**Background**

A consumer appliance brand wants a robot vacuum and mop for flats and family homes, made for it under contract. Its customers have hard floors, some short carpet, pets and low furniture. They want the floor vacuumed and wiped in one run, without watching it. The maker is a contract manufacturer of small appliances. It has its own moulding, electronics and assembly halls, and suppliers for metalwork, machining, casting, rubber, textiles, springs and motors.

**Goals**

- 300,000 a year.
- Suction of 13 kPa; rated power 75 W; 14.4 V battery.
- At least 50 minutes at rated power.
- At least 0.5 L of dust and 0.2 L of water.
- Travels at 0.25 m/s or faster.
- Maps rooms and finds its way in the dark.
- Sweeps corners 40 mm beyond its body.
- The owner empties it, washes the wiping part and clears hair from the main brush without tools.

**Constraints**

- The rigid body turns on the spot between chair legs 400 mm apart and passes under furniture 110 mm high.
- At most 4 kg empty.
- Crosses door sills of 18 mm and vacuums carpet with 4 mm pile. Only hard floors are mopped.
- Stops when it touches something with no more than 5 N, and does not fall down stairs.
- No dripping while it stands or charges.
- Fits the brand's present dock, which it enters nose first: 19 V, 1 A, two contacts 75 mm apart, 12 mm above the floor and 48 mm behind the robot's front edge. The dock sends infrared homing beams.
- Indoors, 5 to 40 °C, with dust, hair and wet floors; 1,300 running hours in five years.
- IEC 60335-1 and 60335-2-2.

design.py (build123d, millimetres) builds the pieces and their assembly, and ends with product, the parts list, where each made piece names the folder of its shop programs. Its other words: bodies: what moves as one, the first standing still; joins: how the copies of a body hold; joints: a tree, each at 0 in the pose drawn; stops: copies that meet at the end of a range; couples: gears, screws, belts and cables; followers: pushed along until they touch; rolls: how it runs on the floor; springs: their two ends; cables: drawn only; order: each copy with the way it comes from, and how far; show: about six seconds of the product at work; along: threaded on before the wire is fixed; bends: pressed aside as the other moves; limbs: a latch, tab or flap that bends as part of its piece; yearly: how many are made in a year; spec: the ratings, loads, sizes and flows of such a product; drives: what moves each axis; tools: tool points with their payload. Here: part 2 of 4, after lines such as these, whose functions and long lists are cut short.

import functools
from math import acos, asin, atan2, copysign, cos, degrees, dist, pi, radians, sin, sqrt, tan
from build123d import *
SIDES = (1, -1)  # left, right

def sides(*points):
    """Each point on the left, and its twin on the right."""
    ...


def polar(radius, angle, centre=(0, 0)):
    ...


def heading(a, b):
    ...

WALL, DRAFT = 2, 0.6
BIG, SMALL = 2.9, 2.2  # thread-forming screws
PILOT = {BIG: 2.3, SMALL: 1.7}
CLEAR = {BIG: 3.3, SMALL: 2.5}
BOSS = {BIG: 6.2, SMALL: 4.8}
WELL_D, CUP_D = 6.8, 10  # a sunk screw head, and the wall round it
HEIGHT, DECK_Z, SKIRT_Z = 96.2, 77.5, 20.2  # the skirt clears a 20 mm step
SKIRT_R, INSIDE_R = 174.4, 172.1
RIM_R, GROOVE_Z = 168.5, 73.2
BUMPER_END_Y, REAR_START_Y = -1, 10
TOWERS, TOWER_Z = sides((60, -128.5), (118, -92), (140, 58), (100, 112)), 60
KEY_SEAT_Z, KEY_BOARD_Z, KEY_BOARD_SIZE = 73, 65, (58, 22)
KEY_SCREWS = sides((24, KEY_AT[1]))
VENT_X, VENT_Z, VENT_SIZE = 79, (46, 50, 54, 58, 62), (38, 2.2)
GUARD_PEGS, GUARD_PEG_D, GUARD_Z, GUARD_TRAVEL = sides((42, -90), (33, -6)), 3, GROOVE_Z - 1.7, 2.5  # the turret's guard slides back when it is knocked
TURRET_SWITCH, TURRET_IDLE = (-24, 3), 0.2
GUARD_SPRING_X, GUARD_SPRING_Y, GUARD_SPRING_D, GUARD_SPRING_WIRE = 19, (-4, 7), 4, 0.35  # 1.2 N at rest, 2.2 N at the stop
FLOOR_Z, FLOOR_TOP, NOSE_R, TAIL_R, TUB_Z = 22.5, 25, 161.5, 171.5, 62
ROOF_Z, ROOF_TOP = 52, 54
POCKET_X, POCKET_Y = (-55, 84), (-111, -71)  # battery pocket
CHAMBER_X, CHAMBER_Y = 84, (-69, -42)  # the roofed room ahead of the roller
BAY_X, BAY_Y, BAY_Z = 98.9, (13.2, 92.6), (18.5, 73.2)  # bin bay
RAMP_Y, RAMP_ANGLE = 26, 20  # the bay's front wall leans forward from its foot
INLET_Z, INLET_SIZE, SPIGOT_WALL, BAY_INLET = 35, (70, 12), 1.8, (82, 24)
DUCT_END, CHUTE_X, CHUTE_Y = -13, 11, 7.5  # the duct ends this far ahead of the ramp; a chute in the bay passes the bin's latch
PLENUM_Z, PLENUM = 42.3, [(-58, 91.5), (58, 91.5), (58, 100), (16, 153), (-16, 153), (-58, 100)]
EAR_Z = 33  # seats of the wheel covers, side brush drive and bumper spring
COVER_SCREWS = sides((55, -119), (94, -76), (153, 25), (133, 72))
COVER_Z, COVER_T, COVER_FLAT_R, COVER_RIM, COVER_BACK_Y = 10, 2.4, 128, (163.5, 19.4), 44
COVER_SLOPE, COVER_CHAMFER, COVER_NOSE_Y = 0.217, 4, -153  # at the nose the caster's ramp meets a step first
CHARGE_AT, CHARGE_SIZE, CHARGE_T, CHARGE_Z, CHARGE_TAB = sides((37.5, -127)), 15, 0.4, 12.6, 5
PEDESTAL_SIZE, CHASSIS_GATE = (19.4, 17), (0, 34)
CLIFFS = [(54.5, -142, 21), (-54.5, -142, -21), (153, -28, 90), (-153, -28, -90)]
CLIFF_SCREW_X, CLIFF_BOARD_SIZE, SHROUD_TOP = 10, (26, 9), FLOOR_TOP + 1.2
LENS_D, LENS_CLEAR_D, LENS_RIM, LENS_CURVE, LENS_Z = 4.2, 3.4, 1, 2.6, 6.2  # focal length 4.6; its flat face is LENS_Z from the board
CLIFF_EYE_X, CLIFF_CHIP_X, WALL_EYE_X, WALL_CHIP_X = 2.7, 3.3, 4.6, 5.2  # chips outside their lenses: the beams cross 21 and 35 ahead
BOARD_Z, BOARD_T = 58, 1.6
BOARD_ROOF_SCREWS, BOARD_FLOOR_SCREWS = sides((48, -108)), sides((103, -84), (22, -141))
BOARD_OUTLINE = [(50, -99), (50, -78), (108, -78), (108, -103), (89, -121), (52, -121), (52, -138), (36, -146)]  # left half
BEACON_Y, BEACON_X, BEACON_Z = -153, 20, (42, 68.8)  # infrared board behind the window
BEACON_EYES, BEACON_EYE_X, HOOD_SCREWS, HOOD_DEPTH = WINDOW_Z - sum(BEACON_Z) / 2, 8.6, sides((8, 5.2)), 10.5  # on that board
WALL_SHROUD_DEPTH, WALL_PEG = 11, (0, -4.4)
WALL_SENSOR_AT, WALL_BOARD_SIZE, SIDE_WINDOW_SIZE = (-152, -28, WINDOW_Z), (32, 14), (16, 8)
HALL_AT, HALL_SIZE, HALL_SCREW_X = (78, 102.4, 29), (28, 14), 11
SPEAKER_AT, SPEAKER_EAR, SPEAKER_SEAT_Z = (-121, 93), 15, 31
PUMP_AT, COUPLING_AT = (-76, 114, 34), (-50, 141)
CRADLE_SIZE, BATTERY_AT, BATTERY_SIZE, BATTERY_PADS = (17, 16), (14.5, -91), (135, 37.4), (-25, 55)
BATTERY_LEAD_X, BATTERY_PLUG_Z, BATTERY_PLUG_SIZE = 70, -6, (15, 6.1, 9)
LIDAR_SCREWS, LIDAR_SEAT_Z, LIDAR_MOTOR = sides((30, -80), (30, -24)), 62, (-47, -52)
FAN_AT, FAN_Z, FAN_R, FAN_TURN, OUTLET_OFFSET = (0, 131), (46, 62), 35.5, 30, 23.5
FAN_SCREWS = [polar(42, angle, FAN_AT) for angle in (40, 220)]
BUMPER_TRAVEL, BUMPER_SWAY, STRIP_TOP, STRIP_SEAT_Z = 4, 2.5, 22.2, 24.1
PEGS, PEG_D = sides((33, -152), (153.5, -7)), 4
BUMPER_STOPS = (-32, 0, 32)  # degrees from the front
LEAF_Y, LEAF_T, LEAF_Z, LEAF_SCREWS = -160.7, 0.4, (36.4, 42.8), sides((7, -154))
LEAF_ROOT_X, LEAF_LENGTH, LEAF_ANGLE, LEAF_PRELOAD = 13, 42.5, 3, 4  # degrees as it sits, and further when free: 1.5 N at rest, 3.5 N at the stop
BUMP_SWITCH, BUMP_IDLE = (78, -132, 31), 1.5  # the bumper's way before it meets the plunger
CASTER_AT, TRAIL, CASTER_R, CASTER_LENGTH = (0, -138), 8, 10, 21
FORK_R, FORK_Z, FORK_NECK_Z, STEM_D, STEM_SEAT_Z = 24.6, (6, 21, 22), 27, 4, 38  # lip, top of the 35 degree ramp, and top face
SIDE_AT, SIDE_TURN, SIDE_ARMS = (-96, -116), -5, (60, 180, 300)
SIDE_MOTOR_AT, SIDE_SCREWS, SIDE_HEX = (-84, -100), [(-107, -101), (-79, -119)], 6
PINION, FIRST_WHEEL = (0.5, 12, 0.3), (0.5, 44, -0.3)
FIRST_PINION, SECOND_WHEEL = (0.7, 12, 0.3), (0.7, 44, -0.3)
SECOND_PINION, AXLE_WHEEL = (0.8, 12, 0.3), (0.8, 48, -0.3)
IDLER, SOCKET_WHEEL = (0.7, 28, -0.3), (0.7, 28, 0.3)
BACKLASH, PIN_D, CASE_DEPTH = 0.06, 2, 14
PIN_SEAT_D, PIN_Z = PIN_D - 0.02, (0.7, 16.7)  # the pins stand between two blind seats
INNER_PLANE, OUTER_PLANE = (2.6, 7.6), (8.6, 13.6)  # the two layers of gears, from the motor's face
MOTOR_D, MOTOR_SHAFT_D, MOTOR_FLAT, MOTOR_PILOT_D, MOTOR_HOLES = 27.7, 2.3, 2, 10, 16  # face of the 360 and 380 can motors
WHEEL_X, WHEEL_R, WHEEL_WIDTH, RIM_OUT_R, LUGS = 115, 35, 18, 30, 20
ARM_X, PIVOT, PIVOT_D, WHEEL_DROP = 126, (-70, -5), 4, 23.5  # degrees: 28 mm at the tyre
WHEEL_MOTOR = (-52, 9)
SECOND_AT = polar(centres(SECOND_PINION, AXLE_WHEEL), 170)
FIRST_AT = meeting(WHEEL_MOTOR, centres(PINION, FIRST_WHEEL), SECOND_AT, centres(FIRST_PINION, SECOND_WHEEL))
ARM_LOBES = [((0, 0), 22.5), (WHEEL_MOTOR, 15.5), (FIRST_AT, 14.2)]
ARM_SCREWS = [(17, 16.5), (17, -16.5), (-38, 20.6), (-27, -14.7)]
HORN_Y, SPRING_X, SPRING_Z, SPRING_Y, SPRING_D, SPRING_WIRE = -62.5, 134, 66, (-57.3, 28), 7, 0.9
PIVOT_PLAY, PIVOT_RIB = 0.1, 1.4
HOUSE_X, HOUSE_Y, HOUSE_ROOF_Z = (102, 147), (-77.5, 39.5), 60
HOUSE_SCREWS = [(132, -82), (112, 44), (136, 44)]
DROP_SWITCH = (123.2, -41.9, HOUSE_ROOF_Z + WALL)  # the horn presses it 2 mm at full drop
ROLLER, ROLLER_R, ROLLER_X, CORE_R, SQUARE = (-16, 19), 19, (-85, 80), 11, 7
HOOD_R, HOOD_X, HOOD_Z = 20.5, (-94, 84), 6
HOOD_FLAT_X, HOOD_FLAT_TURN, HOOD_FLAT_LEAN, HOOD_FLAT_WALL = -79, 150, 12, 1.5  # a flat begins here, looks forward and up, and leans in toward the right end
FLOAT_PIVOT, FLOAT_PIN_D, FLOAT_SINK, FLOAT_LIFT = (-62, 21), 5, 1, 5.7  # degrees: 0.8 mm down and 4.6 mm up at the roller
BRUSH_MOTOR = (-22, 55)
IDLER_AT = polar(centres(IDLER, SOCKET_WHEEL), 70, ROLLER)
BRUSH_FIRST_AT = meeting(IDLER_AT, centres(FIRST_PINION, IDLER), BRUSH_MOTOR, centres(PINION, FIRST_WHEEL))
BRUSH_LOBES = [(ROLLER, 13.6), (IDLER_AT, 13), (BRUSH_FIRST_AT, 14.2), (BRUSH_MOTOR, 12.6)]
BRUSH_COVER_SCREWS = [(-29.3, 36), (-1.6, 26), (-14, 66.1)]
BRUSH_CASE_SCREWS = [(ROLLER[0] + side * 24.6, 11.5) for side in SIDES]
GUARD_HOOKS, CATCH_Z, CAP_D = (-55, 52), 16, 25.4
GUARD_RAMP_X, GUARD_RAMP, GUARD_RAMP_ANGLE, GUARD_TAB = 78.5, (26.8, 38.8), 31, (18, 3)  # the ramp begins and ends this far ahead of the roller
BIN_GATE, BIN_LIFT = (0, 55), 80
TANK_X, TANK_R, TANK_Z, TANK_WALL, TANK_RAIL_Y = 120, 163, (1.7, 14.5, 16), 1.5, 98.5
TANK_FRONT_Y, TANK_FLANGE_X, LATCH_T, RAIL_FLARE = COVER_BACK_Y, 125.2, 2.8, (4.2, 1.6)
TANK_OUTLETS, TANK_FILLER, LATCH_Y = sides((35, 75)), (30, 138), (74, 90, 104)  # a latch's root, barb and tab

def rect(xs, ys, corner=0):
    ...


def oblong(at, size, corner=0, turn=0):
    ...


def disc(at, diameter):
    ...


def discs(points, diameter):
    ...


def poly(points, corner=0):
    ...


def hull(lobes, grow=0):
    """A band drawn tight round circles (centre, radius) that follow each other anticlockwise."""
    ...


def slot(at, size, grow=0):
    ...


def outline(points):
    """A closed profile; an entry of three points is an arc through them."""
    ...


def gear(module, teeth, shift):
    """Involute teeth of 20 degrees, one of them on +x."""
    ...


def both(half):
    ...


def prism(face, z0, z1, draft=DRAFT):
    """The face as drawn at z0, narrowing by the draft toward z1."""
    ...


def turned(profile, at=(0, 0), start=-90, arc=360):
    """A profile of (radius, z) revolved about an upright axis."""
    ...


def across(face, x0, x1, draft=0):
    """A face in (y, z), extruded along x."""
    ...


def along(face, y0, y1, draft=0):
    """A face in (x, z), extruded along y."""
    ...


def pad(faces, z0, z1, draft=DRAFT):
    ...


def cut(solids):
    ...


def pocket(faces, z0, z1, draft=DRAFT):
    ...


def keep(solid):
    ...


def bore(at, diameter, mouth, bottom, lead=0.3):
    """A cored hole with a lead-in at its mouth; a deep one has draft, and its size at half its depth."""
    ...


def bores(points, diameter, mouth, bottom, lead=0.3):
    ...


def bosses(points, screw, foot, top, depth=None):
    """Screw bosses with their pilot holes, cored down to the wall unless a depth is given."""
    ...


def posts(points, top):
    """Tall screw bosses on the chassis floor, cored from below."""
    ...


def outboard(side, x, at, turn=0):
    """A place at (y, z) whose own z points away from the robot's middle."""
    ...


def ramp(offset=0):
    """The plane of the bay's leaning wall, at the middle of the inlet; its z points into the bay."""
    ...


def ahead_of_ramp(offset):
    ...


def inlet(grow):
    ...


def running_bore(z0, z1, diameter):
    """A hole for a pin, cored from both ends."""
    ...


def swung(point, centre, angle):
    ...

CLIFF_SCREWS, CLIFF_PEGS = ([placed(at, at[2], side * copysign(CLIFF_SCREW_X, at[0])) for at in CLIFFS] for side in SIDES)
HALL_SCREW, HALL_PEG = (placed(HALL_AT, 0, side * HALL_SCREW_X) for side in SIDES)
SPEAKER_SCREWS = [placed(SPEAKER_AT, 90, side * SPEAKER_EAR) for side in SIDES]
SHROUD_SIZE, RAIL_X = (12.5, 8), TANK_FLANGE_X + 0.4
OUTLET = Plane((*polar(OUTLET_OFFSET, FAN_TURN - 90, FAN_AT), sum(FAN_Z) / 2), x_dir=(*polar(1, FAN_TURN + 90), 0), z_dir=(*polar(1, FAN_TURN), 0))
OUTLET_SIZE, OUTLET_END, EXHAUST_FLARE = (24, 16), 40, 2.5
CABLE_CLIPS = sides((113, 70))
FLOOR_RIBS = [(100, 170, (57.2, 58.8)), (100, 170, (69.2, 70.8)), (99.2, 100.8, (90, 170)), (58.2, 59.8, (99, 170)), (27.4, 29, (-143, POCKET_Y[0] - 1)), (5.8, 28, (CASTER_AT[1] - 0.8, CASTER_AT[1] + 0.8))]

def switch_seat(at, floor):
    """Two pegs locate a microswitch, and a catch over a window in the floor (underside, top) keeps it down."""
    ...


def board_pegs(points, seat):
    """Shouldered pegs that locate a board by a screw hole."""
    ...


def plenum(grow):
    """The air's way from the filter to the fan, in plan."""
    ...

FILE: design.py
def make_chassis():
    bay_outside = rect(both(BAY_X + WALL), (BAY_Y[0] - WALL, BAY_Y[1] + WALL), 5)
    rim = lambda start, arc, top: turned([(NOSE_R - 2.2, FLOOR_TOP), (NOSE_R - 0.1, FLOOR_TOP), (NOSE_R - 0.55, top), (NOSE_R - 1.75, top)], start=start, arc=arc)
    with BuildPart() as part:
        # Floor, with openings for wheels, wheel motors and brush module
        pad([disc((0, 0), 2 * NOSE_R), rect(both(HOUSE_X[1] + 2), (HOUSE_Y[0] - 1, 0), 4)], FLOOR_Z, FLOOR_TOP, 0)
        add(prism(disc((0, 0), 2 * TAIL_R), FLOOR_Z, FLOOR_TOP, 0) & prism(rect(both(200), (REAR_START_Y + 3, 200)), 0, HEIGHT, 0))
        opening = [(CHAMBER_X, CHAMBER_Y[0]), (CHAMBER_X, CHAMBER_Y[1] + 1), (CHAMBER_X + 3, CHAMBER_Y[1] + 1), (CHAMBER_X + 3, -66), (HOUSE_X[0] + WALL, -66), (HOUSE_X[0] + WALL, HOUSE_Y[0] + WALL), (HOUSE_X[1] - WALL, HOUSE_Y[0] + WALL), (HOUSE_X[1] - WALL, HOUSE_Y[1] - WALL), (BAY_X, HOUSE_Y[1] - WALL)]
        pocket(poly([*opening, *[(-x, y) for x, y in opening[::-1]]]), FLOOR_Z, FLOOR_TOP, 0)
        # Low rim at the nose, and tall screens behind the bumper's gaps
        add([rim(start, arc, top) & prism(window, FLOOR_Z, HEIGHT) for start, arc, top, window in
             [(200, 140, FLOOR_TOP + 2.4, rect(both(88), (-200, 0))), (-30, 60, 68.6, rect((0, 200), (-13, 12.5))), (150, 60, 68.6, rect((-200, 0), (-13, 12.5)))]])
        # Lugs on which the bumper's wall lands when it is knocked
        reach = lambda angle: INSIDE_R - 0.1 - BUMPER_TRAVEL * cos(radians(angle)) - BUMPER_SWAY * abs(sin(radians(angle)))
        pad([Rot(0, 0, 270 + angle) * rect((NOSE_R - 1, reach(angle)), both(4)) for angle in BUMPER_STOPS], FLOOR_Z, FLOOR_TOP, 0)
        # Battery pocket and the room ahead of the roller, under one roof
        x0, x1 = POCKET_X[0] - WALL, CHAMBER_X + WALL
        pad(poly([(x0, POCKET_Y[0] - WALL), (x1, POCKET_Y[0] - WALL), (x1, CHAMBER_Y[1]), (-x1, CHAMBER_Y[1]), (-x1, POCKET_Y[1]), (x0, POCKET_Y[1])]), FLOOR_Z, ROOF_TOP)
        pad(rect((x0, x1), (POCKET_Y[0] - WALL, CHAMBER_Y[0])), FLOOR_Z, 17.5)
        pad([rect((side * CHAMBER_X, side * x1), (FLOAT_PIVOT[0] - 7, FLOAT_PIVOT[0] + 7)) for side in SIDES], FLOOR_Z, 19, 0)
        ribs = [*[oblong((x, y), (1.8, 2.4)) for x in BATTERY_PADS for y in POCKET_Y], *[oblong((x, BATTERY_AT[1]), (3.8, 1.8)) for x in POCKET_X]]
        cut(prism(rect(POCKET_X, POCKET_Y), 17.5, ROOF_Z).cut(*[prism(rib, ROOF_Z, 17.5) for rib in ribs]))
        pocket(rect(both(CHAMBER_X), (CHAMBER_Y[0], 0)), FLOOR_Z, ROOF_Z)
        pad(rect((-CHAMBER_X - 1, 38), (CHAMBER_Y[1] - 1, BAY_Y[0])), ROOF_Z, ROOF_TOP, 0)
        cut(across(hull([(FLOAT_PIVOT, FLOAT_PIN_D / 2 + 0.1), ((FLOAT_PIVOT[0], 10), FLOAT_PIN_D / 2 + 0.3)]), -x1 - 1.8, x1 + 1.8))
        pocket(oblong((BATTERY_LEAD_X, POCKET_Y[1] + 1), (BATTERY_PLUG_SIZE[0] + 2, 4)), 17, 33)
        pocket(oblong((BATTERY_LEAD_X, CHAMBER_Y[0] + 9), (14, 12), 2), ROOF_Z, ROOF_TOP, 0)
        stop = swung((ROLLER[0], ROLLER[1]), FLOAT_PIVOT, FLOAT_LIFT)
        pad(oblong((-60, stop[0]), (14, 1.6)), ROOF_Z, stop[1] + HOOD_R + WALL)
        # Bin bay, with its leaning front wall and inlet
        add(prism(bay_outside, FLOOR_Z, BAY_Z[1]).fuse(prism(bay_outside, FLOOR_Z, BAY_Z[0] - WALL)) - ahead_of_ramp(-WALL))
        cut(prism(rect(both(BAY_X), BAY_Y, 3.5), BAY_Z[1], BAY_Z[0]) - ahead_of_ramp(0))
        cut(along(oblong((0, INLET_Z), BAY_INLET), 5, 30))
        pad(rect(both(CHUTE_X + WALL), (CHUTE_Y - WALL, BAY_Y[0] - 1)), ROOF_TOP, BAY_Z[1])
        pocket(rect(both(CHUTE_X), (CHUTE_Y, BAY_Y[0] + 2)), BAY_Z[1], ROOF_TOP)
        pocket(disc(BIN_GATE, 10), BAY_Z[0], BAY_Z[0] - 0.4, 0)  # clears the stub of the bin's sprue
        # Plenum under the fan
        pad(plenum(WALL), FLOOR_TOP, PLENUM_Z + WALL)
        pocket(plenum(0), BAY_Z[0] - WALL, PLENUM_Z)
        pocket(disc(FAN_AT, 26), PLENUM_Z, PLENUM_Z + WALL, 0)
        # Rear wall, low at the vents, and the ribs that tie it to the bay
        add(turned([(TAIL_R - 2.8, FLOOR_TOP), (TAIL_R, FLOOR_TOP), (TAIL_R - 0.45, TUB_Z), (TAIL_R - 2.35, TUB_Z)], start=6, arc=168))
        pocket([rect((side * (VENT_X - 23), side * (VENT_X + 31)), (125, 175)) for side in SIDES], TUB_Z, 41, 1)
        ribs = [rect((side * x0, side * x1), ys) for side in SIDES for x0, x1, ys in FLOOR_RIBS]
        add([prism(rib, FLOOR_TOP, FLOOR_TOP + 6) & prism(disc((0, 0), 2 * TAIL_R - 2), FLOOR_Z, TUB_Z, 0) for rib in ribs])
        # Hollow towers for the upper shell's screws
        pad(discs(TOWERS, CUP_D + 0.8), FLOOR_TOP, TOWER_Z)
        pocket(discs(TOWERS, WELL_D + 0.4), FLOOR_Z, TOWER_Z - WALL)
        pocket(discs(TOWERS, CLEAR[BIG]), TOWER_Z - WALL, TOWER_Z, 0)
        # Caster bearing
        pad(disc(CASTER_AT, 14.6), FLOOR_TOP, FORK_NECK_Z + WALL)
        pad(disc(CASTER_AT, 8.4), FORK_NECK_Z, STEM_SEAT_Z)
        pocket(disc(CASTER_AT, 10.8), FLOOR_Z, FORK_NECK_Z)
        bores([CASTER_AT], STEM_D + 0.22, FORK_NECK_Z, STEM_SEAT_Z)
        # Ears beside the wheel covers that keep the pivot pins in
        pad([oblong(at, (1.6, 6)) for at in sides((HOUSE_X[0] - 1, PIVOT[0]), (HOUSE_X[1] + 1, PIVOT[0]))], FLOOR_TOP, PIVOT[1] + WHEEL_R + 3)
        # Bosses and posts
        bosses([*sides(*HOUSE_SCREWS), *SIDE_SCREWS], BIG, FLOOR_TOP, EAR_Z)
        bosses(LEAF_SCREWS, SMALL, FLOOR_TOP, EAR_Z)
        bosses(SPEAKER_SCREWS, SMALL, FLOOR_TOP, SPEAKER_SEAT_Z)
        bosses([HALL_SCREW], SMALL, FLOOR_TOP, HALL_AT[2], 5.7)
        board_pegs([HALL_PEG], HALL_AT[2])
        posts(BOARD_FLOOR_SCREWS, BOARD_Z)
        posts(FAN_SCREWS[:1], FAN_Z[1])
        bosses(FAN_SCREWS[1:], BIG, PLENUM_Z + WALL, FAN_Z[1])
        bosses(BOARD_ROOF_SCREWS, SMALL, ROOF_TOP, BOARD_Z, 5.4)
        bosses(LIDAR_SCREWS, BIG, ROOF_TOP, LIDAR_SEAT_Z)
        pad(discs(COVER_SCREWS, BOSS[BIG]), FLOOR_TOP, FLOOR_Z + 10)
        bores(COVER_SCREWS, PILOT[BIG], FLOOR_Z, FLOOR_Z + 8.5)
        for at in sides(BUMP_SWITCH):
            switch_seat(at, (FLOOR_Z, FLOOR_TOP))
        # Cored posts with pegs for the turret's guard, its switch, and the trough of its spring
        pad(discs(GUARD_PEGS, 6.6), ROOF_TOP, GUARD_Z)
        add([turned([(0, GUARD_Z), (GUARD_PEG_D / 2, GUARD_Z), (GUARD_PEG_D / 2, GROOVE_Z - 0.3), (GUARD_PEG_D / 2 - 0.3, GROOVE_Z), (0, GROOVE_Z)], at) for at in GUARD_PEGS])
        pocket(discs(GUARD_PEGS, 3.4), ROOF_Z, GUARD_Z - 1.6)
        switch_seat((*TURRET_SWITCH, ROOF_TOP), (ROOF_Z, ROOF_TOP))
        x, (y0, y1), half = GUARD_SPRING_X, GUARD_SPRING_Y, GUARD_SPRING_D / 2 + 0.3
        pad(poly([(x + side * a, b) for side in SIDES for a, b in [(half, y1), (half, y0), (half + 1.5, y0), (half + 1.5, y1 + 1.5)][::side]]), ROOF_TOP, ROOF_TOP + GUARD_SPRING_D + 0.5)
        # Hollow pedestals that carry the charging plates down through the bottom cover, and the stub of the sprue
        pad([oblong(at, PEDESTAL_SIZE) for at in CHARGE_AT], FLOOR_Z, CHARGE_Z)
        pocket([oblong(at, (PEDESTAL_SIZE[0] - 3.2, PEDESTAL_SIZE[1] - 3.2)) for at in CHARGE_AT], FLOOR_TOP, CHARGE_Z + WALL)
        pocket([oblong((x + side * (CHARGE_SIZE / 2 - 0.45), y), (1.5, CHARGE_TAB + 0.4)) for x, y in CHARGE_AT for side in SIDES], CHARGE_Z, CHARGE_Z + WALL, 0)
        pad(disc(CHASSIS_GATE, 6.4), BAY_Z[0] - WALL, CHARGE_Z)
        # Seats of the cliff sensors
        pad(discs(CLIFF_SCREWS, BOSS[SMALL]), SHROUD_TOP, FLOOR_Z - 2.5, 0)
        bores(CLIFF_SCREWS, PILOT[SMALL], SHROUD_TOP, FLOOR_Z - 1.8)
        board_pegs(CLIFF_PEGS, SHROUD_TOP)
        pocket([oblong(at, (SHROUD_SIZE[0] + 0.4, SHROUD_SIZE[1] + 0.4), 1, at[2]) for at in CLIFFS], FLOOR_Z, FLOOR_TOP, 0)
        # Slotted posts for the infrared boards
        pad([oblong(at, (4.2, 5.6)) for at in sides((BEACON_X + 0.2, BEACON_Y))], FLOOR_TOP, 52)
        pocket(oblong((0, BEACON_Y), (2 * BEACON_X + 0.4, BOARD_T + 0.35)), 52, BEACON_Z[0])
        (x, y, z), (long, tall) = WALL_SENSOR_AT, WALL_BOARD_SIZE
        pad([oblong((x, y + side * (long / 2 + 0.2)), (5.6, 4.2)) for side in SIDES], FLOOR_TOP, z - 1)
        pocket(oblong((x, y), (BOARD_T + 0.3, long + 0.4)), z - 1, z - tall / 2)
        # Pocket for the pump's cradle, rest for the exhaust, and forks that hold the harnesses
        pad(oblong(PUMP_AT, (CRADLE_SIZE[0] + 3, CRADLE_SIZE[1] + 3)), FLOOR_TOP, FLOOR_TOP + 2.3, 0)
        pocket(oblong(PUMP_AT, (CRADLE_SIZE[0] - 0.3, CRADLE_SIZE[1] - 0.3)), FLOOR_TOP + 2.3, FLOOR_TOP, 0)
        rest = OUTLET.from_local_coords((0, 0, OUTLET_END + 20))
        pad(oblong((rest.X, rest.Y), (1.8, 18), 0, FAN_TURN), FLOOR_TOP, FAN_Z[0] - 2.7)
        pad([oblong(at, (11, 2)) for at in CABLE_CLIPS], FLOOR_TOP, 46)
        pocket([oblong(at, (3.6, 6)) for at in CABLE_CLIPS], 46, 35)
        # Holes: three-cornered ones that centre the bumper's pegs and let them sway, side brush, water coupling, speaker
        pocket([hull([((x + a, y + b), PEG_D / 2) for a, b in ((0, 0), *sides((BUMPER_SWAY, BUMPER_TRAVEL + 0.3)))]) for x, y in PEGS], FLOOR_Z, FLOOR_TOP, 0)
        pocket([disc(SIDE_AT, 12.3), disc(COUPLING_AT, 7), *discs([SPEAKER_AT, *[polar(6, 60 * k, SPEAKER_AT) for k in range(6)]], 3)], FLOOR_Z, FLOOR_TOP, 0)
    return part.part


def make_duct_cover():
    """Closes the plenum from below; its front wall is the sill of the filter's opening."""
    (x, y), low = PLENUM[1], BAY_Z[0] - WALL
    with BuildPart() as part:
        pad(plenum(1.5), FLOOR_Z, low)
        pocket(rect(both(100), (0, BAY_Y[1] + WALL + 0.2)), low, FLOOR_Z, 0)
        pad(rect(both(x - 0.3), (y + 0.6, y + 5)), FLOOR_Z, low)
        # Two ramps lead the tank in under it
        tail = PLENUM[3][1] + 1
        ramps = across(poly([(tail, low), (tail + 9, FLOOR_Z - 1.2), (tail + 8.9, FLOOR_Z), (tail, FLOOR_Z)]), -20, 20)
        add([ramps & prism(oblong(at, (1.5, 30)), FLOOR_Z, low) for at in sides((10, tail))])
        pad(rect(both(x - 0.3), (y + 0.6, y + 2.6)), FLOOR_Z, FLOOR_TOP)
        pocket(poly([(side * a, b) for side, way in ((1, 1), (-1, -1)) for a, b in [(x - 2.3, y + 2.6), (x - 2.3, y + 5), (x - 0.5, y + 5), (x - 0.5, PLENUM[2][1] - 0.2), (PLENUM[3][0] - 0.2, PLENUM[3][1] - 0.5)][::way]]), FLOOR_Z, BAY_Z[0])
    return part.part


def make_bottom_cover():
    (rim_r, rim_z), (flare, wider), ledge = COVER_RIM, RAIL_FLARE, TANK_Z[1] - 0.1
    cone = lambda r, up: (r, COVER_Z + up + COVER_SLOPE * (r - COVER_FLAT_R))
    dish = lambda up: turned([(0, 0), (50 + up / 7, 0), (50 + up / 7, COVER_Z + up - 0.2), (33 + up / 7, 14.5 + up), (0, 14.5 + up)], SIDE_AT, start=230)
    bowl = lambda up, rim: turned([(0, COVER_Z + up), (COVER_FLAT_R - up / 9, COVER_Z + up), *rim, (rim[-1][0], 30), (0, 30)], start=90) - dish(up)
    with BuildPart() as part:
        # A shallow bowl with a chamfered rim, dished over the side brush, with cups for its screws
        add(bowl(0, [cone(rim_r - COVER_CHAMFER, 0), COVER_RIM]))
        cut(bowl(COVER_T, [cone(rim_r + 2, COVER_T)]).cut(*[prism(face, 0, FLOOR_Z) for face in discs(COVER_SCREWS, CUP_D + 0.3)]))
        pocket(discs(COVER_SCREWS, WELL_D + 0.2), COVER_Z - 1, FLOOR_Z - WALL)
        pocket(discs(COVER_SCREWS, CLEAR[BIG]), FLOOR_Z - WALL, FLOOR_Z, 0)
        # Room for the tank between two rails, which flare outward and down at their mouths and are notched for its latches
        edge = lambda x, end, by=wider: [(x, end), (x, TANK_RAIL_Y - flare), (x + by, TANK_RAIL_Y)]
        room = edge(RAIL_X + 1, COVER_BACK_Y)
        pocket([poly([*room, (200, TANK_RAIL_Y), (200, 200), (-200, 200), (-200, TANK_RAIL_Y), *[(-x, y) for x, y in room[::-1]]])], 0, 30, 0)
        rail = lambda side, x, by: poly([(side * a, b) for a, b in [*edge(x, COVER_BACK_Y - 1, by), *edge(RAIL_X + WALL, COVER_BACK_Y - 1)[::-1]]])
        track = [(COVER_BACK_Y - 1, ledge), (TANK_RAIL_Y - flare, ledge), (TANK_RAIL_Y, ledge - wider)]
        above = lambda down: across(poly([*[(y, z - down) for y, z in track], (TANK_RAIL_Y, 30), (COVER_BACK_Y - 1, 30)]), -200, 200)
        for side in SIDES:
            add((prism(rail(side, TANK_X + 0.4, 2.5), 0, 30, 0) & above(WALL)) - above(0))
            add([prism(rail(side, RAIL_X, wider), 0, ledge, 0) & above(0.5), prism(rail(side, RAIL_X, wider), ledge, rim_z)])
        pocket([oblong(at, (3.4, 6.6)) for at in sides((RAIL_X + 0.7, LATCH_Y[1]))], 20, ledge, 0)
        # Openings for wheels, brush guard and the fingers that pull it off, caster, side brush, cliff sensors and charging plates
        y, nose = ROLLER[0], ROLLER[0] - GUARD_RAMP[1] - 1
        pocket([rect(both(110), (y - 29.5, y + 30)), rect(both(GUARD_RAMP_X + 1), (nose, y)), *[rect((x - 11, x + 11), (CHAMBER_Y[0] - 1, y), 5) for x in GUARD_HOOKS]], 0, 30, 0)
        pocket([rect((side * (HOUSE_X[0] + 2.5), side * (HOUSE_X[1] - 2.6)), (-60, 37), 6) for side in SIDES], 0, 30, 0)
        pocket([hull([(CASTER_AT, FORK_R + 0.4), ((0, -200), FORK_R + 0.5)]), rect(both(80), (-200, COVER_NOSE_Y)), disc(SIDE_AT, 26), *[oblong(at, (14, 9.5), 0, at[2]) for at in CLIFFS]], 0, 30, 0)
        pocket([oblong(at, (PEDESTAL_SIZE[0] + 0.8, PEDESTAL_SIZE[1] + 0.8)) for at in CHARGE_AT], 0, 30, 0)
        # Posts that keep the brush module's pivots in their saddles
        pad([oblong(at, (2.6, 4.4)) for at in sides((CHAMBER_X + 1.5, FLOAT_PIVOT[0]))], COVER_Z + COVER_T, FLOAT_PIVOT[1] - FLOAT_PIN_D / 2 - 0.1)
    return part.part


def make_charging_plate(folded=True):
    """Its two tabs pass through the pedestal and are folded over; z = 0 is the pedestal's face."""
    half, t, reach = CHARGE_SIZE / 2, CHARGE_T, 3.5
    bend = lambda centre, r, a, b: [polar(r, angle, centre) for angle in (a, (a + b) / 2, b)]
    low, high = (half - 2 * t, t), (half - 2 * t, WALL - t)
    tab = [bend(high, 2 * t, 0, 90), (half - reach, WALL + t), (half - reach, WALL), bend(high, t, 90, 0)]
    tip = WALL - t + 1.5 * t * pi / 2 + reach - 2 * t
    with BuildPart() as part:
        pad(oblong((0, 0), (CHARGE_SIZE - 4 * t, CHARGE_SIZE), 1), -t, 0, 0)
        leg = along(outline([bend(low, 2 * t, -90, 0), *(tab if folded else [(half, tip), (half - t, tip)]), bend(low, t, 0, -90)]), -CHARGE_TAB / 2, CHARGE_TAB / 2)
        add([leg, Rot(0, 0, 180) * leg])
    return part.part


LEAF_BEND_R, LEAF_FOOT = 2.5, (11, -150.5)


def make_bumper_spring():
    """Two leaves on one screwed foot, as the bumper holds them back."""
    t, r, (half, back) = LEAF_T, LEAF_BEND_R, LEAF_FOOT
    centre = (LEAF_Y + t + r, EAR_Z + t + r)
    bend = lambda radius, angles: [polar(radius, angle, centre) for angle in angles]
    with BuildPart() as part:
        add(across(outline([(back, EAR_Z), bend(r + t, (270, 225, 180)), (LEAF_Y, LEAF_Z[1]), (LEAF_Y + t, LEAF_Z[1]), bend(r, (180, 225, 270)), (back, EAR_Z + t)]), -half, half))
        root, turn = (LEAF_ROOT_X, LEAF_Y - r), 90 - LEAF_ANGLE
        knee = lambda radius: [polar(radius, angle, root) for angle in (90, 90 - LEAF_ANGLE / 2, turn)]
        tip = lambda radius: polar(LEAF_LENGTH, -LEAF_ANGLE, polar(radius, turn, root))
        leaf = prism(outline([(0, LEAF_Y), knee(r), tip(r), tip(r + t), knee(r + t)[::-1], (0, LEAF_Y + t)]), *LEAF_Z, 0)
        leaf = leaf.fillet(1, [e for e in leaf.edges() if abs(e.length - t) < 0.01 and e.center().X > LEAF_LENGTH])
        add([leaf, leaf.mirror(Plane.YZ)])
        pocket(discs(LEAF_SCREWS, CLEAR[SMALL]), EAR_Z, EAR_Z + t, 0)
    return part.part


def make_cliff_lens():
    """Plano-convex; z = 0 is its flat outer face. The wall sensor takes the same."""
    r, top = LENS_CLEAR_D / 2 - 0.1, LENS_RIM + LENS_CURVE - sqrt(LENS_CURVE**2 - (LENS_CLEAR_D / 2 - 0.1) ** 2)
    dome = lambda x: (x, top - LENS_CURVE + sqrt(LENS_CURVE**2 - x * x))
    with BuildPart() as part:
        add(turned([(0, 0), (LENS_D / 2, 0), (LENS_D / 2, LENS_RIM), [dome(r), dome(r / 2), dome(0)]]))
    return part.part


def barrels(x, depth):
    """Emitter and receiver each have a closed room, a stop and a lens seat of their own; the board lies on z = 0."""
    seat, stop, room = LENS_D / 2 - 0.03, LENS_CLEAR_D / 2, 2.2
    mouth = [(seat + 0.2, -LENS_Z - 0.2), (seat + 0.3, -depth)] if depth > LENS_Z else []
    cut([turned([(0, 0), (room, 0), (room - 0.05, -2.5), (stop, -2.5), (stop, LENS_RIM - LENS_Z), (seat, LENS_RIM - LENS_Z), (seat, -LENS_Z), *mouth, (0, -depth)], at) for at in sides((x, 0))])


def make_cliff_shroud():
    """Opaque; it hangs through the floor, between the bosses and under its board."""
    flange = FLOOR_TOP - SHROUD_TOP
    with BuildPart() as part:
        pad(oblong((0, 0), (2 * CLIFF_SCREW_X, CLIFF_BOARD_SIZE[1]), 1), flange, 0, 0)
        pad(oblong((0, 0), SHROUD_SIZE, 1.4), flange, -LENS_Z, 1)
        barrels(CLIFF_EYE_X, LENS_Z)
        pocket(discs(sides((CLIFF_SCREW_X, 0)), BOSS[SMALL] + 0.3), flange, 0, 0)
    return part.part


def make_wall_shroud():
    """Opaque; its barrels reach to 4.5 from the side window, so that the pane mirrors nothing into the receiver."""
    with BuildPart() as part:
        pad(slot((0, 0), (2 * WALL_EYE_X + 7.4, 7.4)), 0, -WALL_SHROUD_DEPTH)
        pad(hull([(WALL_PEG, 1.8), ((0, -2), 1.9)]), 0, -WALL, 0)
        pad(disc(WALL_PEG, 1.9), 0, BOARD_T + 0.4, 0)
        barrels(WALL_EYE_X, WALL_SHROUD_DEPTH)
        bores([(0, 0)], PILOT[SMALL], 0, -6.4)
        pocket(disc((0, 0), 2), -WALL_SHROUD_DEPTH, -7.8)
    return part.part


def make_beacon_hood():
    """Opaque, with a cell for each receiver: the middle one sees 12 degrees each way, the outer ones only their own side. z = 0 is on the board."""
    front, cells = HOOD_DEPTH - 1.4, [both(3.6), *[(side * 5, side * 15.8) for side in SIDES]]
    tall = lambda half: (BEACON_EYES - half, BEACON_EYES + half)
    with BuildPart() as part:
        pad(rect(both(17.4), tall(6), 1), 0, HOOD_DEPTH)
        pad([hull([(at, BOSS[SMALL] / 2), ((at[0], BEACON_EYES + 4), BOSS[SMALL] / 2 + 0.1)]) for at in HOOD_SCREWS], 0, 7.4)
        pocket([rect(xs, tall(4.4), 0.5) for xs in cells], 0, front)
        pocket([rect(xs, tall(3.2)) for xs in (both(1.5), *[(side * (BEACON_EYE_X - 0.5), side * 15.2) for side in SIDES])], front, HOOD_DEPTH, 0)
        bores(HOOD_SCREWS, PILOT[SMALL], 0, 6)
    return part.part


def make_fan_holder():
    """A ring round the fan's motor, with two ribbed arms; z = 0 is the top of the volute."""
    ears = [(x - FAN_AT[0], y - FAN_AT[1]) for x, y in FAN_SCREWS]
    with BuildPart() as part:
        pad([disc((0, 0), 55), hull([(ear, 4.5) for ear in ears])], 0, WALL, 0)
        add(turned([(22, WALL), (24.4, WALL), (24.3, 4.5), (22, 4.5)]))
        pad([oblong(polar(side * 31, heading(*ears)), (14, 1.3), 0, heading(*ears)) for side in SIDES], WALL, 4, 0)
        pocket(disc((0, 0), 44.8), 0, 4.5, 2)
        pocket(discs(ears, CLEAR[BIG]), 0, WALL, 0)
    return part.part


FAN_GASKET = (26, 42)


def make_fan_gasket():
    with BuildPart() as part:
        pad(disc((0, 0), FAN_GASKET[1]), 0, 2, 0)
        pocket(disc((0, 0), FAN_GASKET[0]), 0, 2, 0)
    return part.part


def make_exhaust_duct():
    """Slides on the fan's outlet and widens to the rear wall; z runs along the air."""
    far = 95
    grown = lambda by, corner: oblong((0, 0), (OUTLET_SIZE[0] + 2 * by, OUTLET_SIZE[1] + 2 * by), corner)
    flare = (far - OUTLET_END) * tan(radians(EXHAUST_FLARE))
    with BuildPart() as part:
        pad(grown(flare + 1.8, flare + 2.8), far, OUTLET_END - 4, EXHAUST_FLARE)
        pocket(grown(flare + 0.01, flare + 1), far, OUTLET_END, EXHAUST_FLARE)
        pocket(grown(0.01, 1), OUTLET_END, OUTLET_END - 4)
        keep(OUTLET.to_local_coords(prism(disc((0, 0), 2 * (TAIL_R - 0.9)), FLOOR_Z, HEIGHT, 0)))
    return part.part


def make_exhaust_foam():
    with BuildPart() as part:
        pad(oblong((0, 0), (OUTLET_SIZE[0] + 2.4, OUTLET_SIZE[1] + 2.4), 2), 0, 12, 0)
    return part.part


def make_battery_pad():
    with BuildPart() as part:
        pad(oblong((0, 0), (28, 18), 2), 0, 3, 0)
    return part.part


def make_pump_cradle():
    """Lies along the pump; x is across, y up."""
    with BuildPart() as part:
        pad(hull([((0, 0), CRADLE_SIZE[0] / 2), ((-CRADLE_SIZE[0] / 2 + 0.5, FLOOR_TOP - PUMP_AT[2] + 0.5), 0.5), ((CRADLE_SIZE[0] / 2 - 0.5, FLOOR_TOP - PUMP_AT[2] + 0.5), 0.5)]), -CRADLE_SIZE[1] / 2, CRADLE_SIZE[1] / 2, 0)
        pocket(disc((0, 0), 12.7), -CRADLE_SIZE[1] / 2, CRADLE_SIZE[1] / 2, 0)
    return part.part


SPIGOT_D, BARB_D, TUBE_D = 3, 3.5, 4  # both spigots take silicone tube 2.5 x 4


def make_coupling():
    """Buttons into the floor; its lip, squeezed 15%, seals round the tank's air hole."""
    lip = TANK_Z[2] - 1
    with BuildPart() as part:
        add(turned([(3.3, lip), (4, lip), (5, lip + 1.6), (5, FLOOR_Z), (3.5, FLOOR_Z), (3.5, FLOOR_TOP), (4.1, FLOOR_TOP), (3, FLOOR_TOP + 1.8), (SPIGOT_D / 2, FLOOR_TOP + 1.8), (SPIGOT_D / 2, 29), (BARB_D / 2, 29), (SPIGOT_D / 2 - 0.2, 31), (0.7, 31), (0.7, FLOOR_Z - 2), (3, FLOOR_Z - 3)]))
    return part.part


# Circuit boards, bare; z = 0 is the underside
def board(face, holes):
    with BuildPart() as part:
        pad(face, 0, BOARD_T, 0)
        if holes:
            pocket([disc(at, diameter) for at, diameter in holes], 0, BOARD_T, 0)
    return part.part


MAIN_OUTLINE = [*BOARD_OUTLINE, *[(-x, y) for x, y in BOARD_OUTLINE[::-1]]]
MAIN_HOLES = [*[(at, CLEAR[SMALL]) for at in BOARD_ROOF_SCREWS], *[(at, CLEAR[BIG]) for at in BOARD_FLOOR_SCREWS]]
KEY_HOLES = [((x, 0), CLEAR[SMALL]) for x, _ in KEY_SCREWS]
CLIFF_HOLES = [(at, CLEAR[SMALL]) for at in sides((CLIFF_SCREW_X, 0))]
HALL_HOLES = [(at, CLEAR[SMALL]) for at in sides((HALL_SCREW_X, 0))]
WALL_HOLES, BEACON_HOLES = [((0, 0), CLEAR[SMALL]), (WALL_PEG, 2)], [(at, CLEAR[SMALL]) for at in HOOD_SCREWS]
VH_MOUTH, VH_HOLE_D = 13.45, 1.7  # the pins of the battery's JST VH socket
BEACON_SIZE = (2 * BEACON_X, BEACON_Z[1] - BEACON_Z[0])


def make_main_board():
    pins = [((BATTERY_LEAD_X + k * SERIES["VH"][0], BOARD_OUTLINE[1][1] - VH_MOUTH), VH_HOLE_D) for k in (-1, 0, 1)]
    return board(poly(MAIN_OUTLINE, 1), [*MAIN_HOLES, *pins])


def make_key_board():
    return board(oblong((0, 0), KEY_BOARD_SIZE, 1), KEY_HOLES)


def make_cliff_board():
    return board(oblong((0, 0), CLIFF_BOARD_SIZE, 1), CLIFF_HOLES)


def make_hall_board():
    return board(oblong((0, 0), HALL_SIZE, 1), HALL_HOLES)


def make_wall_board():
    return board(oblong((0, 0), WALL_BOARD_SIZE, 1), WALL_HOLES)


def make_beacon_board():
    return board(oblong((0, 0), BEACON_SIZE, 1), BEACON_HOLES)


# Gears; z = 0 is the face of the motor
GEAR_Z = (WALL + 0.3, CASE_DEPTH - 0.3)  # the ends of a hub
PINION_Z, PINION_PLAY = (INNER_PLANE[0], INNER_PLANE[1] + 0.4), 0.04


def recess(inner, outer, mouth, web):
    """The ring that thins a gear to its web."""
    cut(turned([(inner, mouth), (outer, mouth), (outer - 0.1, web), (inner + 0.1, web)]))


def d_shaft(play=0):
    """The flatted end of a motor's shaft."""
    r, flat = (MOTOR_SHAFT_D + play) / 2, MOTOR_FLAT - (MOTOR_SHAFT_D - play) / 2
    return outline([[(flat, sqrt(r * r - flat * flat)), (-r, 0), (flat, -sqrt(r * r - flat * flat))]])


def make_pinion():
    """Slides on to the end of the shaft's flat, which drives it; retaining compound keeps it there."""
    with BuildPart() as part:
        pad(gear(*PINION), *PINION_Z, 0)
        pocket(d_shaft(PINION_PLAY), 0, CASE_DEPTH, 0)
    return part.part


def make_first_gear():
    with BuildPart() as part:
        pad(gear(*FIRST_WHEEL), INNER_PLANE[0] + 0.8, INNER_PLANE[1], 0)
        pad(gear(*FIRST_PINION), INNER_PLANE[1], GEAR_Z[1], 0)
        pad(disc((0, 0), 5.6), INNER_PLANE[0] + 0.8, GEAR_Z[0], 0)
        recess(2.8, 8.6, INNER_PLANE[0] + 0.8, INNER_PLANE[1] - 1.8)
        cut(running_bore(*GEAR_Z, PIN_D + 0.08))
    return part.part


def make_second_gear():
    with BuildPart() as part:
        pad(gear(*SECOND_PINION), GEAR_Z[0], OUTER_PLANE[0], 0)
        pad(gear(*SECOND_WHEEL), OUTER_PLANE[0], OUTER_PLANE[1] - 0.4, 0)
        pad(disc((0, 0), 6), OUTER_PLANE[1] - 0.4, GEAR_Z[1], 0)
        recess(3, 12.4, OUTER_PLANE[1] - 0.4, OUTER_PLANE[0] + 2)
        cut(running_bore(*GEAR_Z, PIN_D + 0.08))
    return part.part


AXLE_D, AXLE_SEAT_D, AXLE_END_D, AXLE_BEARINGS, AXLE_END_Z = 5, 6.4, 4.6, (-6, 9.6), -18.5  # 685 bearings, 5 x 11 x 5


def make_axle_gear():
    top = INNER_PLANE[1] + 0.5
    with BuildPart() as part:
        pad(gear(*AXLE_WHEEL), INNER_PLANE[0], top, 0)
        pad(disc((0, 0), 11), top, top + 0.9, 0)
        recess(5.5, 15.8, top, INNER_PLANE[0] + 2.4)
        bores([(0, 0)], AXLE_SEAT_D - 0.09, INNER_PLANE[0], top + 0.9)
    return part.part


def make_axle():
    """Knurled for gear and hub; the gear's seat is the shoulder of both bearings."""
    (inner, outer), r, seat, end = AXLE_BEARINGS, AXLE_D / 2, AXLE_SEAT_D / 2, AXLE_END_D / 2
    with BuildPart() as part:
        add(turned([(0, AXLE_END_Z), (end - 0.4, AXLE_END_Z), (end, AXLE_END_Z + 0.5), (end, inner), (r, inner + 0.5), (r, inner + 5), (seat - 0.2, inner + 5), (seat, inner + 5.2), (seat, outer - 0.2), (seat - 0.2, outer), (r, outer), (r, outer + 4.5), (r - 0.3, outer + 4.9), (0, outer + 4.9)]))
    return part.part


def make_idler():
    with BuildPart() as part:
        pad(gear(*IDLER), OUTER_PLANE[0], OUTER_PLANE[1] - 0.4, 0)
        pad(disc((0, 0), 4.6), OUTER_PLANE[0], GEAR_Z[0])
        pad(disc((0, 0), 5.6), OUTER_PLANE[1] - 0.4, GEAR_Z[1], 0)
        recess(2.8, 6.8, OUTER_PLANE[1] - 0.4, OUTER_PLANE[0] + 2)
        cut(running_bore(*GEAR_Z, PIN_D + 0.08))
    return part.part


SOCKET_BEARINGS = [((12, 14.9, 21, 5), WALL), ((3, 4.3, 7, 3), CASE_DEPTH - 0.6)]  # sealed 6801 and 683: bore, inner ring, outside and width; z

def make_socket_gear():
    """Takes the roller's square end, and runs in a ball bearing at each side."""
    low, high = OUTER_PLANE[0] + 0.4, OUTER_PLANE[1] - 0.7
    ((big, _, _, wide), big_z), ((small, _, _, narrow), small_z) = SOCKET_BEARINGS
    r, pin = big / 2 - 0.02, small / 2 - 0.02
    with BuildPart() as part:
        pad(gear(*SOCKET_WHEEL), low, high, 0)
        add(turned([(0, -1), (r - 0.3, -1), (r - 0.2, -0.7), (r - 0.15, big_z - 0.4), (r, big_z), (r, big_z + wide), (6.9, big_z + wide), (7, low), (0, low)]))
        add(turned([(0, high), (2.1, high), (2.1, small_z), (pin, small_z), (pin, small_z + narrow - 0.4), (pin - 0.3, small_z + narrow - 0.1), (0, small_z + narrow - 0.1)]))
        pocket(oblong((0, 0), (SQUARE + 0.25, SQUARE + 0.25), 0.6), -1, high - 1.6)
    return part.part


def motor_screws(motor, gear_at):
    return [polar(MOTOR_HOLES / 2, heading(motor, gear_at) + turn, motor) for turn in (90, -90)]


def gear_room(lobes, screws):
    """The hollow of a gear case, round its screw bosses."""
    cut(prism(hull(lobes, -1.75), CASE_DEPTH, WALL).cut(*[prism(face, 0, CASE_DEPTH) for face in discs(screws, BOSS[SMALL] + 0.3)]))
    bores(screws, PILOT[SMALL], CASE_DEPTH, WALL)


def pin_caps(points):
    """Blind seats in a cover."""
    pad(discs(points, 4.6), CASE_DEPTH + WALL, PIN_Z[1] + 0.9, 0)
    bores(points, PIN_SEAT_D, CASE_DEPTH, PIN_Z[1] + 0.1)


def motor_seat(motor, gear_at):
    bores([motor], MOTOR_PILOT_D + 0.1, 0, WALL)
    pocket(discs(motor_screws(motor, gear_at), 2.8), 0, WALL, 0)


# Wheel modules
@functools.cache
def make_left_arm_case():
    """The gear case is the swing arm; x runs rearward from the axle, y up, z outboard."""
    inboard, bearing = HOUSE_X[0] + WALL + PIVOT_RIB + 0.4 - ARM_X, AXLE_BEARINGS[0]
    hook = SPRING_Z - WHEEL_R
    with BuildPart() as part:
        pad([hull(ARM_LOBES), *discs(ARM_SCREWS[:2], BOSS[SMALL] + 0.4)], 0, CASE_DEPTH)
        # Pivot barrel, tied to the case by a web
        pad([disc(PIVOT, 8.8), hull([(PIVOT, 1.5), (polar(12, heading(PIVOT, WHEEL_MOTOR), PIVOT), 1.6)])], 0, CASE_DEPTH)
        pad(disc(PIVOT, 8.8), 0, inboard)
        bores([PIVOT], PIVOT_D + 0.5, CASE_DEPTH, inboard)
        # Horn that meets the stop and the wheel-drop switch, with a closed eye through which the spring is hooked
        pad(poly([(HORN_Y - 3.2, 15), (HORN_Y, 17), (HORN_Y, 37), (HORN_Y - 3.2, 37)]), 0, 10)
        eye = [SPRING_X - ARM_X + side for side in both(1.2)]
        pad(rect((HORN_Y - 1, SPRING_Y[0]), (hook - 3.5, hook + 3.5), 0.5), *eye, 0)
        pocket(disc((SPRING_Y[0] - 3, hook), 2), *eye, 0)
        gear_room(ARM_LOBES, ARM_SCREWS)
        motor_seat(WHEEL_MOTOR, FIRST_AT)
        bores([FIRST_AT, SECOND_AT], PIN_SEAT_D, WALL, PIN_Z[0], 0.2)
        # Bearing seat, and the ring of the hair labyrinth
        pad(disc((0, 0), 15), 0, bearing - 1.3)
        add(turned([(18.9, 0), (20.5, 0), (20.4, -5), (19, -5)]))
        cut(turned([(0, WALL), (5.7, WALL), (5.6, bearing + 5), (5.48, bearing + 4.6), (5.48, bearing), (4.4, bearing), (4.4, bearing - 2), (0, bearing - 2)]))
    return part.part


@functools.cache
def make_left_arm_cover():
    top, bearing = CASE_DEPTH + WALL, AXLE_BEARINGS[1]
    with BuildPart() as part:
        pad([hull(ARM_LOBES, -0.15), *discs(ARM_SCREWS[:2], BOSS[SMALL] + 0.4), hull([(PIVOT, 4.25), (WHEEL_MOTOR, 6)])], CASE_DEPTH, top, 0)
        pad(disc(PIVOT, 8), top, HOUSE_X[1] - WALL - PIVOT_RIB - 0.4 - ARM_X, 0)
        pad(disc((0, 0), 14.4), CASE_DEPTH, bearing)
        cut(turned([(0, bearing), (5.8, bearing), (5.48, bearing + 0.4), (5.48, bearing + 5), (4.4, bearing + 5), (4.4, bearing + 5.35), (0, bearing + 5.35)]))
        bores([PIVOT], PIVOT_D + 0.12, CASE_DEPTH, top + 3)
        pin_caps([FIRST_AT, SECOND_AT])
        pocket(discs(ARM_SCREWS, CLEAR[SMALL]), CASE_DEPTH, top, 0)
    return part.part


def mirrored(shape, plane):
    with BuildPart() as part:
        mirror(shape, about=plane)
    return part.part


def make_right_arm_case():
    return mirrored(make_left_arm_case(), Plane.XY)


def make_right_arm_cover():
    return mirrored(make_left_arm_cover(), Plane.XY)


PIVOT_AT = (PIVOT[0], PIVOT[1] + WHEEL_R)


@functools.cache
def make_left_wheel_cover():
    (x0, x1), (y0, y1), top, end = HOUSE_X, HOUSE_Y, HOUSE_ROOF_Z + WALL, SPRING_Y[1]
    arch = lambda r, xs: across(disc((0, WHEEL_R), 2 * r), 90, 140) & prism(rect(xs, both(60)), FLOOR_TOP, HEIGHT) & prism(rect((0, 200), both(60)), 50, HEIGHT, 0)
    # Where the horn's back meets the roof's edge, at full drop
    stop = PIVOT_AT[0] + (HORN_Y - PIVOT_AT[0] + (top - PIVOT_AT[1]) * sin(radians(WHEEL_DROP))) / cos(radians(WHEEL_DROP))
    with BuildPart() as part:
        pad(rect(HOUSE_X, HOUSE_Y, 2.5), FLOOR_TOP, top)
        add(arch(WHEEL_R + 2.8, (x0, ARM_X + 1.6)))
        pad([hull([(at, 3.8), ((at[0], at[1] + (4 if at[1] < 0 else -4)), 3.9)]) for at in HOUSE_SCREWS], EAR_Z, EAR_Z + WALL, 0)
        pocket(discs(HOUSE_SCREWS, CLEAR[BIG]), EAR_Z, EAR_Z + WALL, 0)
        pocket(rect((x0 + WALL, x1 - WALL), (y0 + WALL, y1 - WALL), 0.6), FLOOR_TOP, HOUSE_ROOF_Z)
        cut(arch(WHEEL_R + 1, (x0 + WALL, ARM_X - 0.4)))
        # Ribs that lengthen the seats of the pivot pin
        pad([rect((x + way * (WALL - 0.5), x + way * (WALL + PIVOT_RIB + 0.35)), (y0 + 1, PIVOT_AT[0] + 3.3)) for x, way in ((x0, 1), (x1, -1))], HOUSE_ROOF_Z, FLOOR_TOP)
        # Notch for the motor, and slots for horn and spring
        pocket(rect((x0 - 2, x0 + 5), (PIVOT_AT[0] + 3.3, -30)), FLOOR_TOP, HOUSE_ROOF_Z)
        pocket(poly([(ARM_X - 0.5, HORN_Y - 4), (SPRING_X + 4, HORN_Y - 4), (SPRING_X + 4, end - 1), (SPRING_X - 4, end - 1), (SPRING_X - 4, stop), (ARM_X - 0.5, stop)]), HOUSE_ROOF_Z, top, 0)
        # Hook for the spring, on a plinth and beside a window; its neck is 4.6 across the corners, in a loop of 5.2
        pad(rect((SPRING_X - 3.4, SPRING_X + 3.4), (end + 0.1, end + 3.8)), top, SPRING_Z - 1.2)
        pad(rect((SPRING_X - 1.3, SPRING_X + 1.3), (end - 0.04, end + 3.8)), top, SPRING_Z + 3.6)
        pad(rect((SPRING_X - 1.1, SPRING_X + 1.1), (end + 3.4, end + 5.4)), SPRING_Z + 1.2, SPRING_Z + 3.6, 0)
        pocket(rect((SPRING_X - 1.8, SPRING_X + 1.8), (end + 3.8, end + 6.2)), HOUSE_ROOF_Z, top, 0)
        # Upper stop, and seats of the switch and the pivot pin
        pad(rect((SPRING_X + 4.4, ARM_X + CASE_DEPTH + WALL), both(1)), HOUSE_ROOF_Z, WHEEL_R + ARM_LOBES[0][1] - 0.12, 0)
        switch_seat(DROP_SWITCH, (HOUSE_ROOF_Z, top))
        cut(across(disc(PIVOT_AT, PIVOT_D + PIVOT_PLAY), x0 - 1, x1 + 1))
    return part.part


def make_right_wheel_cover():
    return mirrored(make_left_wheel_cover(), Plane.YZ)


def make_wheel_spring():
    with BuildPart() as part:
        pad(disc((0, 0), SPRING_D), 0, SPRING_Y[1] - SPRING_Y[0], 0)
        pocket(disc((0, 0), SPRING_D - 2 * SPRING_WIRE), 0, SPRING_Y[1] - SPRING_Y[0], 0)
    return part.part


def hub_room():
    """The space inside the tyre; z = 0 is the wheel's middle, and +z looks toward the arm."""
    half = WHEEL_WIDTH / 2
    return turned([(0, -half), (RIM_OUT_R - 0.2, -half), (RIM_OUT_R, half), (0, half)])


def make_hub():
    half, nose = WHEEL_WIDTH / 2, ARM_X - WHEEL_X + AXLE_BEARINGS[0]
    end, middle = nose - 1.7, nose - 5.3
    with BuildPart() as part:
        add(hub_room())
        pocket(disc((0, 0), 2 * (RIM_OUT_R - WALL)), half, WALL - half)
        pad(disc((0, 0), 9.6), WALL - half, end)
        pad(disc((0, 0), 6.9), end, nose, 1)  # stops on the bearing's inner ring, which the axle's shoulder backs
        pad([oblong(polar(13, 60 * k), (18, 1.4), 0, 60 * k) for k in range(6)], WALL - half, end - 3)
        add(turned([(21.6, WALL - half), (23.4, WALL - half), (23.2, half), (21.8, half)]))  # labyrinth
        # The axle's seat, cored from both ends so that it needs no draft
        bores([(0, 0)], AXLE_END_D - 0.06, nose, middle)
        bores([(0, 0)], AXLE_END_D - 0.04, middle - 5.1, middle, 0.1)
        pocket(disc((0, 0), AXLE_END_D + 0.4), -half, middle - 5.1)
    return part.part


def make_tyre():
    """Two rows of lugs, staggered."""
    half, pitch = WHEEL_WIDTH / 2, 360 / LUGS
    with BuildPart() as part:
        add(turned([(0, -half), (WHEEL_R - 1.4, -half), (WHEEL_R - 0.2, 2 - half), (WHEEL_R, 0), (WHEEL_R - 0.2, half - 2), (WHEEL_R - 1.4, half), (0, half)], start=pitch / 4))
        for side, phase in ((1, 0), (-1, pitch / 2)):
            pocket([oblong(polar(WHEEL_R, phase + pitch * k), (4.4, 4), 0, phase + pitch * k) for k in range(LUGS)], side * half, 0, 1)
        cut(hub_room())
    return part.part


# Brush module
def hood(radius, x0, x1):
    """The roller's chamber: a half round on drafted skirts."""
    (y, z), foot = ROLLER, radius + (ROLLER[1] - HOOD_Z) * tan(radians(DRAFT))
    return across(outline([(y + foot, HOOD_Z), [(y + radius, z), (y, z + radius), (y - radius, z)], (y - foot, HOOD_Z)]), x0, x1)


def beyond_hood_flat(inset):
    """What lies outside the flat on the hood's right end, or outside its inner face."""
    normal = (-sin(radians(HOOD_FLAT_LEAN)), *polar(cos(radians(HOOD_FLAT_LEAN)), HOOD_FLAT_TURN))
    plane = Plane((HOOD_FLAT_X, *polar(HOOD_R + WALL, HOOD_FLAT_TURN, ROLLER)), z_dir=normal)
    return plane * prism(disc((0, 0), 60), -inset, 10, 0)


def throat():
    return along(inlet(0), 30, ROLLER[0] + WALL, DRAFT)


def sleeve(rings):
    """A ruled body along the duct, through rings (beyond the inlet's outline, offset from the ramp)."""
    lean = radians(RAMP_ANGLE)

    def ring(grow, offset):
        r, reach = INLET_SIZE[1] / 2 + grow, (INLET_SIZE[0] - INLET_SIZE[1]) / 2
        plane = Plane(ramp().origin + Vector(0, offset / cos(lean), 0), x_dir=(0, -sin(lean), cos(lean)), z_dir=ramp().z_dir)
        ends = [plane * Pos(0, side * reach) * Edge.make_ellipse(r / cos(lean), r, start_angle=90 - 90 * side, end_angle=270 - 90 * side) for side in SIDES]
        return Wire([ends[0], Edge.make_line(ends[0] @ 1, ends[1] @ 0), ends[1], Edge.make_line(ends[1] @ 1, ends[0] @ 0)])

    return Solid.make_loft([ring(*at) for at in rings], ruled=True)


def cap_outline(grow):
    r = CAP_D / 2 + grow
    return outline([(r + 0.1, -CAP_D / 2 - 2 * grow), [(r, 0), (0, r), (-r, 0)], (-r - 0.1, -CAP_D / 2 - 2 * grow)])


def make_brush_housing():
    (y, z), (x0, x1), outer = ROLLER, HOOD_X, HOOD_R + WALL
    (py, pz), heel = FLOAT_PIVOT, [swung((y, COVER_Z + COVER_T), FLOAT_PIVOT, FLOAT_SINK) for y in (ROLLER[0] - 36, ROLLER[0] - 28.5)]
    with BuildPart() as part:
        add(hood(outer, x0 - 1, x1) & prism(rect((x0, 200), both(100)), HOOD_Z, HEIGHT))
        cut(beyond_hood_flat(0))  # clears the right wheel's motor and encoder when that wheel drops and the brush rises
        # Duct to the bin, with a bead over its top and ends behind which the bellows' collar grips
        add(along(inlet(SPIGOT_WALL + 0.25), y, 25, DRAFT) & ahead_of_ramp(DUCT_END))
        bead = sleeve([(SPIGOT_WALL - 0.3, DUCT_END - 2.2), (SPIGOT_WALL + 0.4, DUCT_END - 1), (SPIGOT_WALL - 0.3, DUCT_END - 0.1)])
        add(bead & prism(rect(both(50), both(50)), INLET_Z, HEIGHT, 0))
        # Two arms to the pivots; off the floor, their heels come to rest on the bottom cover
        arm = poly([(y - HOOD_R, HOOD_Z), (y - HOOD_R, pz + 6), (py - 3.9, pz + 3.5), (py - 4, pz - 3.5), (py + 5, pz - 3.5), *heel, (y - 25, HOOD_Z)])
        for side in SIDES:
            add(across(arm, -100, 100) & prism(rect((side * (CHAMBER_X - 3.9), side * (CHAMBER_X - 0.4)), both(100)), HOOD_Z, HEIGHT))
            add(outboard(side, CHAMBER_X - 2, FLOAT_PIVOT) * turned([(0, 0), (FLOAT_PIN_D / 2, 0), (FLOAT_PIN_D / 2, 5), (FLOAT_PIN_D / 2 - 0.4, 5.4), (0, 5.4)], start=0))
        # Ledges for the guard's hooks, and bosses for the gear case
        pad([oblong((x, y), (12, 2 * (outer + 1.4))) for x in GUARD_HOOKS], HOOD_Z, CATCH_Z)
        for by, bz in BRUSH_CASE_SCREWS:
            boss = outline([(by + 2.5, HOOD_Z), [(by + 2.4, bz), (by, bz + 2.4), (by - 2.4, bz)], (by - 2.5, HOOD_Z)])
            add(across(boss, x1 - 10, x1) & prism(rect((x1 - 9.5, 200), both(100)), HOOD_Z, HEIGHT))
            cut(Plane.YZ * bore((by, bz), PILOT[SMALL], x1, x1 - 6))
        cut((hood(HOOD_R, x0, x1 + 1) & prism(rect((x0 + WALL, 200), both(100)), HOOD_Z, HEIGHT)) - beyond_hood_flat(HOOD_FLAT_WALL))
        cut(throat())
        pocket(rect(both((INLET_SIZE[0] - INLET_SIZE[1]) / 2), (y, y + 18.6)), z, INLET_Z, 0)  # blunts the throat's sill
        cut(across(Pos(y, z) * cap_outline(0.25), x0 - 1, x0 + 4))
    return part.part


def make_brush_gear_case():
    """Closes the housing's left end and carries the motor; x and y are the robot's y and z."""
    (y, z), outer = ROLLER, HOOD_R + WALL
    with BuildPart() as part:
        pad([outline([(y + outer, HOOD_Z), [(y + outer, z), (y, z + outer), (y - outer, z)], (y - outer, HOOD_Z)]), *discs(BRUSH_CASE_SCREWS, BOSS[SMALL] + 0.4)], 0, WALL, 0)
        pad([hull(BRUSH_LOBES), disc(BRUSH_COVER_SCREWS[2], BOSS[SMALL] + 0.4)], 0, CASE_DEPTH)
        gear_room(BRUSH_LOBES, BRUSH_COVER_SCREWS)
        motor_seat(BRUSH_MOTOR, BRUSH_FIRST_AT)
        bores([BRUSH_FIRST_AT, IDLER_AT], PIN_SEAT_D, WALL, PIN_Z[0], 0.2)
        # Bearing seat; the wall behind it shields the bearing's seal
        (inside, _, outside, width), seat = SOCKET_BEARINGS[0]
        pad(disc(ROLLER, outside + 3.4), WALL, seat + width, 0)
        bores([ROLLER], outside - 0.04, seat + width, seat)
        pocket(disc(ROLLER, 17.5), seat, seat - 0.5, 0)
        pocket(disc(ROLLER, inside + 0.4), 0, WALL, 0)
        pocket(discs(BRUSH_CASE_SCREWS, CLEAR[SMALL]), 0, WALL, 0)
    return part.part


def make_brush_gear_cover():
    top = CASE_DEPTH + WALL
    with BuildPart() as part:
        pad([hull(BRUSH_LOBES, -0.15), disc(BRUSH_COVER_SCREWS[2], BOSS[SMALL] + 0.4)], CASE_DEPTH, top, 0)
        pin_caps([BRUSH_FIRST_AT, IDLER_AT])
        (_, _, outside, width), seat = SOCKET_BEARINGS[1]
        pad(disc(ROLLER, outside + 3.4), seat, PIN_Z[1] + 0.9, 0)
        bores([ROLLER], outside - 0.04, seat, seat + width)
        pocket(disc(ROLLER, 5.6), seat, seat + width + 0.25, 0)
        pocket(discs(BRUSH_COVER_SCREWS, CLEAR[SMALL]), CASE_DEPTH, top, 0)
    return part.part


CORE_Z = (ROLLER_X[0] - 6, ROLLER_X[1] + 2.4)  # a 626 bearing, 6 x 19 x 6, sits in the first end
